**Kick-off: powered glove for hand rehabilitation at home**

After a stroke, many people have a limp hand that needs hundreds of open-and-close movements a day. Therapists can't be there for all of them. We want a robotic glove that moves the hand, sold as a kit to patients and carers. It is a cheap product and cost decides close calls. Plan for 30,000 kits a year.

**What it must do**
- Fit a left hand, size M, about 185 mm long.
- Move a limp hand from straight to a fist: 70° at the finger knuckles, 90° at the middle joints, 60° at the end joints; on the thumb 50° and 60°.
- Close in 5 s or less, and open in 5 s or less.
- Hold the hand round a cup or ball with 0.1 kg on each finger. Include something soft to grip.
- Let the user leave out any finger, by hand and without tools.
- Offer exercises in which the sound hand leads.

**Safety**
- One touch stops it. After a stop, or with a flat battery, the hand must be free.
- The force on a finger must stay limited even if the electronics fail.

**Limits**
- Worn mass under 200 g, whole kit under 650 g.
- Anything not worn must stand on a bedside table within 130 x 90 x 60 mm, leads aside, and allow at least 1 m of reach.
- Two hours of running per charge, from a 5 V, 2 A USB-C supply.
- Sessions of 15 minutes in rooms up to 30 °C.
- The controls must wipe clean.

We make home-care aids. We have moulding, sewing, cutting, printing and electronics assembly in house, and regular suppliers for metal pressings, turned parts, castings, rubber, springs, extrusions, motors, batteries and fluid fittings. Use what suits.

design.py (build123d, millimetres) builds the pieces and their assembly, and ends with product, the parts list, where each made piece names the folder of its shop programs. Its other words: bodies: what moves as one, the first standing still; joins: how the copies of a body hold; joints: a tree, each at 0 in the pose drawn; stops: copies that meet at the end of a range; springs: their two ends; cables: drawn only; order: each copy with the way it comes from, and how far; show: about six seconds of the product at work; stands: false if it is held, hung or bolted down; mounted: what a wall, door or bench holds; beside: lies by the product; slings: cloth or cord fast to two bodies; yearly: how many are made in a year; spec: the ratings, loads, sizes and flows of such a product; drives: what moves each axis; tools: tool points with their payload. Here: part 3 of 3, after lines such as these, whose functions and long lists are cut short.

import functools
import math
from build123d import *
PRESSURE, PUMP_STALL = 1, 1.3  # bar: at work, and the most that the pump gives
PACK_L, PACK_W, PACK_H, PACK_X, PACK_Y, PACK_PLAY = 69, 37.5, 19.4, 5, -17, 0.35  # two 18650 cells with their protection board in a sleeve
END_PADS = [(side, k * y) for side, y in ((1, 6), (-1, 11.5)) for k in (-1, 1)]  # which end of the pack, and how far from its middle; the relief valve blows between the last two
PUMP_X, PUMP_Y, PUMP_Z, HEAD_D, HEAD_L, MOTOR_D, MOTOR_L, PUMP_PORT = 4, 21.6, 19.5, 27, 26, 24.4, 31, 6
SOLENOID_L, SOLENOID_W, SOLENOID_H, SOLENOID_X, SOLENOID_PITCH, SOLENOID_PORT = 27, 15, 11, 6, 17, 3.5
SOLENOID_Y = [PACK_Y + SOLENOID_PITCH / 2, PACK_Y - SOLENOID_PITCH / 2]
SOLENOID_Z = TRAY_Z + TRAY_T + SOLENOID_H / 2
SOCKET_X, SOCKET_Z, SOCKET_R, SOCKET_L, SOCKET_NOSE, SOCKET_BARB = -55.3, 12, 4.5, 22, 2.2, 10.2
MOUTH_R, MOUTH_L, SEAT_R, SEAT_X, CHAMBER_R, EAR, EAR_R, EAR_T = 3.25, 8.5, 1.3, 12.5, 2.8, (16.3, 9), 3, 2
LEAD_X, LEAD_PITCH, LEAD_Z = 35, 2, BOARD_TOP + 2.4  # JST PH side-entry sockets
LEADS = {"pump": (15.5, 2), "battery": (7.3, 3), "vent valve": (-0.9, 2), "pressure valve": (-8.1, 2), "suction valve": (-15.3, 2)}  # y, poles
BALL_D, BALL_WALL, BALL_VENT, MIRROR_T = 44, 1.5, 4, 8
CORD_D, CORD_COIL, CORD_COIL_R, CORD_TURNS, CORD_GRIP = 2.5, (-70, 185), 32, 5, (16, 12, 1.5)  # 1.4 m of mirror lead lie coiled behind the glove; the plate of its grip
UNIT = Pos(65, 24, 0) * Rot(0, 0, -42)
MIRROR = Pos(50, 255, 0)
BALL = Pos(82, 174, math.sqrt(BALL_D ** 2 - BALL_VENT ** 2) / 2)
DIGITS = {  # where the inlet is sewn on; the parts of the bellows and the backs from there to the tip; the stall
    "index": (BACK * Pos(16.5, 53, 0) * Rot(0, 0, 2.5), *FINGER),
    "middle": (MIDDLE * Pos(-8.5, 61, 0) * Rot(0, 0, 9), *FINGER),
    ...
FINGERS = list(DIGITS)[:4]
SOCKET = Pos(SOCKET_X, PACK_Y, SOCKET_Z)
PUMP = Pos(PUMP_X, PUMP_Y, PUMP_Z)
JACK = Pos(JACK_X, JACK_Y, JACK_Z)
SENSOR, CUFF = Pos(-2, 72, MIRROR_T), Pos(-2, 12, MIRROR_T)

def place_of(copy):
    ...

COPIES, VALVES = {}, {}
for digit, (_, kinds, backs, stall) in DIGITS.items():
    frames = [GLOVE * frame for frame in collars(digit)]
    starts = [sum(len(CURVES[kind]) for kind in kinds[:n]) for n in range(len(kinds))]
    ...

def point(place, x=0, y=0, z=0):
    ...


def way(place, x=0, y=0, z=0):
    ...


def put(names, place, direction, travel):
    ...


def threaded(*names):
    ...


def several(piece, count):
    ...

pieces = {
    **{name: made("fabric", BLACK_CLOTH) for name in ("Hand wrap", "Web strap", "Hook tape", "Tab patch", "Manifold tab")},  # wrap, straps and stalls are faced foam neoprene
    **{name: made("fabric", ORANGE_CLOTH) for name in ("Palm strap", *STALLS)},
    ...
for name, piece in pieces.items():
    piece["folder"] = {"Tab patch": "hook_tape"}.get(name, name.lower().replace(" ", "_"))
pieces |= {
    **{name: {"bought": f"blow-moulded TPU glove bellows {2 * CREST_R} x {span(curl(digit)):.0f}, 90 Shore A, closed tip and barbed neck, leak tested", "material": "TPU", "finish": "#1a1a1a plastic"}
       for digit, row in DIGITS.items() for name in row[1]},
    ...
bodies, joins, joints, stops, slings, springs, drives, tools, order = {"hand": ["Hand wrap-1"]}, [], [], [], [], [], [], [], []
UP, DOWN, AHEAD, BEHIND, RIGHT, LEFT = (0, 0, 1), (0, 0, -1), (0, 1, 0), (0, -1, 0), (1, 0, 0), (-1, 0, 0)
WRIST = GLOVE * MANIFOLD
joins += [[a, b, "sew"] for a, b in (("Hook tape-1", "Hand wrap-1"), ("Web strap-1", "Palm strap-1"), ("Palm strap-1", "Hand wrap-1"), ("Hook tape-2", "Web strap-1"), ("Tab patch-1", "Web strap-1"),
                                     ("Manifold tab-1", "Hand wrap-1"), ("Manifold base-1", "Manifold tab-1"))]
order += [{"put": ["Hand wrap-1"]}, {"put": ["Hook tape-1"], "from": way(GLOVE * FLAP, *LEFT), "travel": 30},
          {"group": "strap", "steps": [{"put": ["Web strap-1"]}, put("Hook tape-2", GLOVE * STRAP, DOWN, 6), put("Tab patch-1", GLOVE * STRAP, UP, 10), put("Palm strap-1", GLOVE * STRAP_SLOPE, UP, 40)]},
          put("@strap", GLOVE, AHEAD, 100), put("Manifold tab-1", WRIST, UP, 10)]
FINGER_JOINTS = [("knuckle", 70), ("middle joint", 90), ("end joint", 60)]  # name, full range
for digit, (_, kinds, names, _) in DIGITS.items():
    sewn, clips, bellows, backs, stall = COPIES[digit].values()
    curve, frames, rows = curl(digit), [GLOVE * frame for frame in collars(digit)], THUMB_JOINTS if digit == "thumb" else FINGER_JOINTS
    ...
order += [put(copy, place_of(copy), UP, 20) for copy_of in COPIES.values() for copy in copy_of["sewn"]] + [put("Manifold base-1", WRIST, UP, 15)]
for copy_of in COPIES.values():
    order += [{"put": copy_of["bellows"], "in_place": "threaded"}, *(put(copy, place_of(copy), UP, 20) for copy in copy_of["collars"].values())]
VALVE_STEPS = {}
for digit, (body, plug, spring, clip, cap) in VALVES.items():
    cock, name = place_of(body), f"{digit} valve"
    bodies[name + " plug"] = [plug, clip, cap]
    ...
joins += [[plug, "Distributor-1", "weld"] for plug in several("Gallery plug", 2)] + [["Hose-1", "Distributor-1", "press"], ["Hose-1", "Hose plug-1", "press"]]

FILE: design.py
# The plugs are welded ultrasonically. The distributor with four valves is leak tested, then laid in the sewn base. The cover comes last, when every tube is in; the tab folds back for the driver.
order += [{"group": "harness", "steps": [
              {"put": ["Distributor-1"]}, put("Gallery plug-1", WRIST, RIGHT, 6), put("Gallery plug-2", WRIST, LEFT, 6), put([f"{d.capitalize()} link-1" for d in FINGERS], WRIST, AHEAD, 10),
              *(step for d in FINGERS for step in VALVE_STEPS[d])]},
          put("@harness", WRIST, UP, 30), *threaded(*(f"{d.capitalize()} tube-1" for d in DIGITS)), *VALVE_STEPS["thumb"], *threaded("Thumb loop-1")]
CLOSE_MANIFOLD = [put("Manifold cover-1", WRIST, UP, 15), put(several("Small screw", 2), WRIST, DOWN, 15)]

# ---------------------------------------------------------------- pump unit
AIR_VALVES = ["Pressure solenoid-1", "Suction solenoid-1"]
bodies["pump rotor"] = ["Pump rotor-1"]
joints.append({"name": "pump", "type": "hinge", "on": "hand", "moves": "pump rotor", "at": point(UNIT * PUMP), "axis": way(UNIT, *RIGHT)})
drives.append({"joint": "pump", "by": ["Pump motor-1", "Pump rotor-1"], "rated": 0.006, "peak": 0.01, "speed": 37200})
joins += [[a, b, "press"] for a, b in (
    ("Pump sleeve-1", "Pump motor-1"), ("Pressure tube-1", "Pump head-1"), ("Pressure tube-1", "Pressure solenoid-1"), ("Suction tube-1", "Pump head-1"), ("Suction tube-1", "Suction solenoid-1"),
    ("Valve tube-1", "Pressure solenoid-1"), ("Valve tube-2", "Suction solenoid-1"), ("Valve tube-1", "Y connector-1"), ("Valve tube-2", "Y connector-1"), ("Feed tube-1", "Y connector-1"),
    ("Feed tube-1", "Air socket-1"), ("Vent tube-1", "Air socket-1"), ("Vent tube-1", "Vent solenoid-1"), ("Jack plug-1", "Jack-1"), ("Battery plug-1", "Battery socket-1"),
    *zip(several("Lead plug", 4), several("Lead socket", 4)))]
joins += [[valve, "Carrier-1", "snap"] for valve in AIR_VALVES] + [["Hose plug-1", "Lower shell-1", "snap"], ["Relief cap-1", "Air socket-1", "weld"]]
PADS = [*several("End pad", len(END_PADS)), "Top pad-1"]
joins += [[piece, "Lower shell-1", "glue"] for piece in (*several("Foot", 4), "Vent solenoid-1")] + [[pad, "Battery-1", "glue"] for pad in PADS]
joins += [["Light mask-1", "Upper shell-1", "glue"], ["Panel-1", "Light mask-1", "glue"]]
ON_BOARD = ["Display-1", "Jack-1", "Battery socket-1", *several("Lead socket", 4), *several("Touch spring", 3)]
# Display, lead sockets and touch springs have legs through the board, which are not drawn
joins += [[piece, "Board-1", "solder"] for piece in ON_BOARD] + [["Palm switch-1", "Mirror glove-1", "glue"], ["Cord grip-1", "Mirror glove-1", "sew"]]
order += [{"group": "unit", "steps": [
              {"put": ["Lower shell-1"]}, put(several("Foot", 4), UNIT, DOWN, 8),
              {"group": "socket", "steps": [{"put": ["Air socket-1"]}, put("Relief ball-1", UNIT, RIGHT, 16), put("Relief spring-1", UNIT, RIGHT, 14), put("Relief cap-1", UNIT, RIGHT, 8)]},
              {"put": ["@socket"], "path": [[round(2.5 * v, 3) for v in way(UNIT, *RIGHT)], [0, 0, 50]]}, put("Small screw-6", UNIT, UP, 50),
              {"group": "vent", "steps": [{"put": ["Vent solenoid-1"]}, put("Vent tube-1", UNIT, BEHIND, 8)]}, {"put": ["@vent"], "path": [[round(5.7 * v, 3) for v in way(UNIT, *AHEAD)], [0, 0, 50]]},
              {"group": "pack", "steps": [{"put": ["Battery-1"]}, *(put(pad, UNIT, side, 6) for pad, side in zip(PADS, (RIGHT, RIGHT, LEFT, LEFT, UP)))]}, put("@pack", UNIT, UP, 50),
              {"group": "pump", "steps": [{"put": ["Pump motor-1", "Pump rotor-1", "Pump head-1"]}, put("Pump sleeve-1", UNIT, RIGHT, 40)]}, put("@pump", UNIT, UP, 50),
              put("Carrier-1", UNIT, UP, 40), put(several("Small screw", 5)[2:], UNIT, UP, 40),
              {"group": "solenoids", "steps": [{"put": ["Y connector-1"]}, put(several("Valve tube", 2), UNIT, RIGHT, 10), put(AIR_VALVES, UNIT, RIGHT, 10)]}, put("@solenoids", UNIT, UP, 35),
              *threaded("Suction tube-1", "Pressure tube-1", "Feed tube-1"),
              {"group": "board", "steps": [{"put": ["Board-1"]}, put(ON_BOARD, UNIT, UP, 12), put(["Battery plug-1", *several("Lead plug", 4)], UNIT, RIGHT, 8)]},
              {"put": ["@board"], "path": [[round(2.5 * v, 3) for v in way(UNIT, *RIGHT)], [0, 0, 20]]},
              {"group": "lid", "steps": [{"put": ["Upper shell-1"]}, put("Light mask-1", UNIT, UP, 8), put("Panel-1", UNIT, UP, 8)]}, put("@lid", UNIT, UP, 20),
              put(several("Case screw", 4), UNIT, DOWN, 55),
              {"group": "hose end", "steps": [{"put": ["Hose plug-1"]}, put("O-ring-1", UNIT, RIGHT, 8)]}, put("@hose end", UNIT, LEFT, 15), put("Jack plug-1", UNIT, LEFT, 18)]},
          put("@unit", UNIT, RIGHT, 60), *threaded("Hose-1"), *CLOSE_MANIFOLD,
          {"group": "mirror glove", "steps": [{"put": ["Mirror glove-1"]}, put(["Cord grip-1", "Palm switch-1"], MIRROR, UP, 10)]}, put("@mirror glove", MIRROR, UP, 30), put("Ball-1", BALL, UP, 50)]


# ---------------------------------------------------------------- electrics
def lead(finish, socket, pole, *through):
    """A wire of 26 AWG from a pole of its plug, down through the board's notch, to its terminal."""
    y = LEADS[socket][0] + LEAD_PITCH * (pole - (LEADS[socket][1] - 1) / 2)
    rows = [((LEAD_X + 9.4, y, LEAD_Z), RIGHT), ((LEAD_X + 13.7, y, LEAD_Z - 4.3), DOWN), *through]
    return {"d": 1.2, "finish": finish + " plastic", "through": [["hand", point(UNIT, *p), way(UNIT, *d)] for p, d in rows]}


TAG_X, TAG_Z = SOLENOID_X + SOLENOID_L + 2, SOLENOID_Z + 4
leads = [
    *(lead(colour, "pump", k, ((LEAD_X + 13.7, 14.5 + 2 * k, 30), DOWN), ((PUMP_X + MOTOR_L + 3, PUMP_Y + y, PUMP_Z + 5), (-1, k, 0))) for k, (colour, y) in enumerate((("black", -7), ("red", 0)))),
    *(lead(colour, "battery", k, ((LEAD_X + 13.7, 2 + 2 * k, 24), (0, -0.4, -1)), ((PACK_X + PACK_L / 2, -3.5 + 1.5 * k, 13), LEFT)) for k, colour in enumerate(("red", "black", "white"))),
    *(lead(colour, "vent valve", k, ((LEAD_X + 8, 1.5 + 1.5 * k, 35), (-1, 0.3, 0)), ((30, 2.5 + 1.5 * k, 35), LEFT), ((-25, 2.5 + 1.5 * k, 35.5), LEFT), ((-41, 5 + 1.5 * k, 35.5), (-1, 0.5, -0.3)),
           ((-47.8 + 2 * k, 16, 26), (0, 0.6, -1)), ((-47.8 + 5 * k, 16, SOCKET_Z + 3.5), (0, -0.7, -1))) for k, colour in enumerate(("blue", "red"))),
    *(lead(colour, "pressure valve", k, ((LEAD_X + 9.4, -9.5 + 2.5 * k, TAG_Z), LEFT), ((TAG_X, SOLENOID_Y[0] + y, TAG_Z), LEFT)) for k, (colour, y) in enumerate((("blue", -3), ("red", 3)))),
    lead("blue", "suction valve", 0, ((LEAD_X + 8.4, -18, TAG_Z - 0.5), (-1, -0.6, 0)), ((38, -23, TAG_Z), (-0.4, -1, 0)), ((TAG_X, SOLENOID_Y[1] - 3, TAG_Z), (-0.7, -1, 0))),
    lead("red", "suction valve", 1, ((LEAD_X + 9.4, -15.5, TAG_Z), (-1, -0.5, 0)), ((TAG_X, SOLENOID_Y[1] + 3, TAG_Z), (-1, -0.8, 0))),
]
CORD_TURN = [(Pos(*CORD_COIL, CORD_D / 2 + 0.2 + (CORD_D + 0.5) * k / 4) * Rot(0, 0, -90 * k), (0, -CORD_COIL_R, 0), LEFT) for k in range(4 * CORD_TURNS + 3)]
MIRROR_LEAD = [(UNIT * JACK, (-26, 0, 0), LEFT), (UNIT * JACK, (-52, 14, -16), (-0.6, 1, -0.8)), (Pos(), (-28, 143, 1.5), (-1, 0.6, 0)), *CORD_TURN, (MIRROR, (-50, -44, 1.5), RIGHT), (MIRROR, (-14, -26, 1.5), (1, 1, 0)),
               *((MIRROR * CUFF, (0, k * CORD_GRIP[1] / 2, CORD_D), AHEAD) for k in (-1, 1)), (MIRROR, (8, 42, MIRROR_T + 1.6), AHEAD),  # the grip takes any pull, and the lead lies slack from there to the switch
               (MIRROR * SENSOR, (0, -8, 1.6), AHEAD)]


def fingers_at(*angles, digits=FINGERS):
    return {f"{digit} {row[0]}": angle for digit in digits for row, angle in zip(FINGER_JOINTS, angles)}


pinch = fingers_at(8, 26, 15) | {"thumb knuckle": 16, "thumb end joint": 38}
fist = fingers_at(30, 60, 28) | fingers_at(26, 54, 24, digits=["index"])
spread = {joint["name"]: joint["range"][0] for joint in joints if "flexes" in joint}

product = {
    "name": "Pneumatic hand rehabilitation glove with pump unit",
    "yearly": 30000,
    "pieces": pieces, "bodies": bodies, "joins": joins, "joints": joints, "stops": stops, "slings": slings, "springs": springs, "drives": drives, "tools": tools, "order": order,
    # Rails: USB-C, 5 V 2 A, feeds the step-up charger U3 only. The pack gives 7.4 V through fuse F1 (3 A) on the battery lead (plus, minus, thermistor). U2 makes 5 V, 0.1 A, from it for controller, display and keys.
    # The drive rail, 7.4 V 1.3 A, comes from the pack through the high-side switch Q6, and feeds the pump and all three valves. Each load has its flyback diode.
    # The power key is the stop: it toggles the touch latch U4, which opens Q6 without the controller, whatever Q1 to Q3 and Q8 do.
    # Pump motor, 0.95 A running: switch Q1, pump lead. The controller ramps it up, reads its shunt R32 and stops it over 1.5 A, so that no plug carries 2 A; behind that, the resettable fuse F2 holds 1.25 A and trips at 2.5.
    # Pressure and suction valves, 0.15 A each: Q2 and Q3. Vent valve, 0.07 A: Q8. A lead each.
    # Closing: pump and all valves on; the inlet draws room air, and the outlet feeds the glove. Opening: pump and vent valve on; the inlet draws on the glove, and the outlet vents.
    # After a stop or with no power the vent valve stands open, and frees the glove of pressure and of suction; so does pulling the hose plug. The relief ball lifts at 1.04 bar: 0.55 N on a seat of 2.6.
    # The other two keys are touch springs on the controller. The palm switch reaches it by the mirror lead and the jack.
    # There are no encoders, brakes or fans: the phases are timed. The pump runs for the whole stroke, and the keys set the hold that follows it, 1 to 9 seconds.
    # The controller ends a session after 20 minutes, or when its own temperature sensor, calibrated at the final test, reads 55 C. It then switches all four loads off, which vents the glove, and rests the pump for 40 minutes.
    "cables": [*leads, {"d": CORD_D, "finish": "black rubber", "through": [["hand", point(place, *p), way(place, *d)] for place, p, d in MIRROR_LEAD]}],
    "show": [{"move": {**pinch, "pump": 1440}, "seconds": 1.5}, {"move": {**spread, "pump": 3240}, "seconds": 2}, {"move": {"thumb valve": 90}, "seconds": 0.4},
             {"move": {**fist, "pump": 5400}, "seconds": 2.3}, {"move": {**fingers_at(0, 0, 0), "pump": 7200}, "seconds": 1.8}],
    "stands": False, "mounted": ["Hand wrap-1"], "beside": ["Ball-1", "Mirror glove-1", "Palm switch-1", "Cord grip-1"],  # the glove is worn, not bolted down, and the pump unit stands on its feet
    "spec": {"grams": 580,
             "volts": 7.4, "watts": 10, "run_hours": 2,
             "loads": [{"in": copy, "bar": PUMP_STALL} for copy in ("Distributor-1", "Air socket-1", "Knuckle bellows-1")],
             "flows": [{"of": "air", "bar": PRESSURE, "in": point(UNIT * SOCKET, MOUTH_L + 1), "out": point(place_of(COPIES[d]["sewn"][-1])), "open": {f"{d} valve": 0}, "shut": {f"{d} valve": 90}, "bore": 1.5} for d in DIGITS]},
}
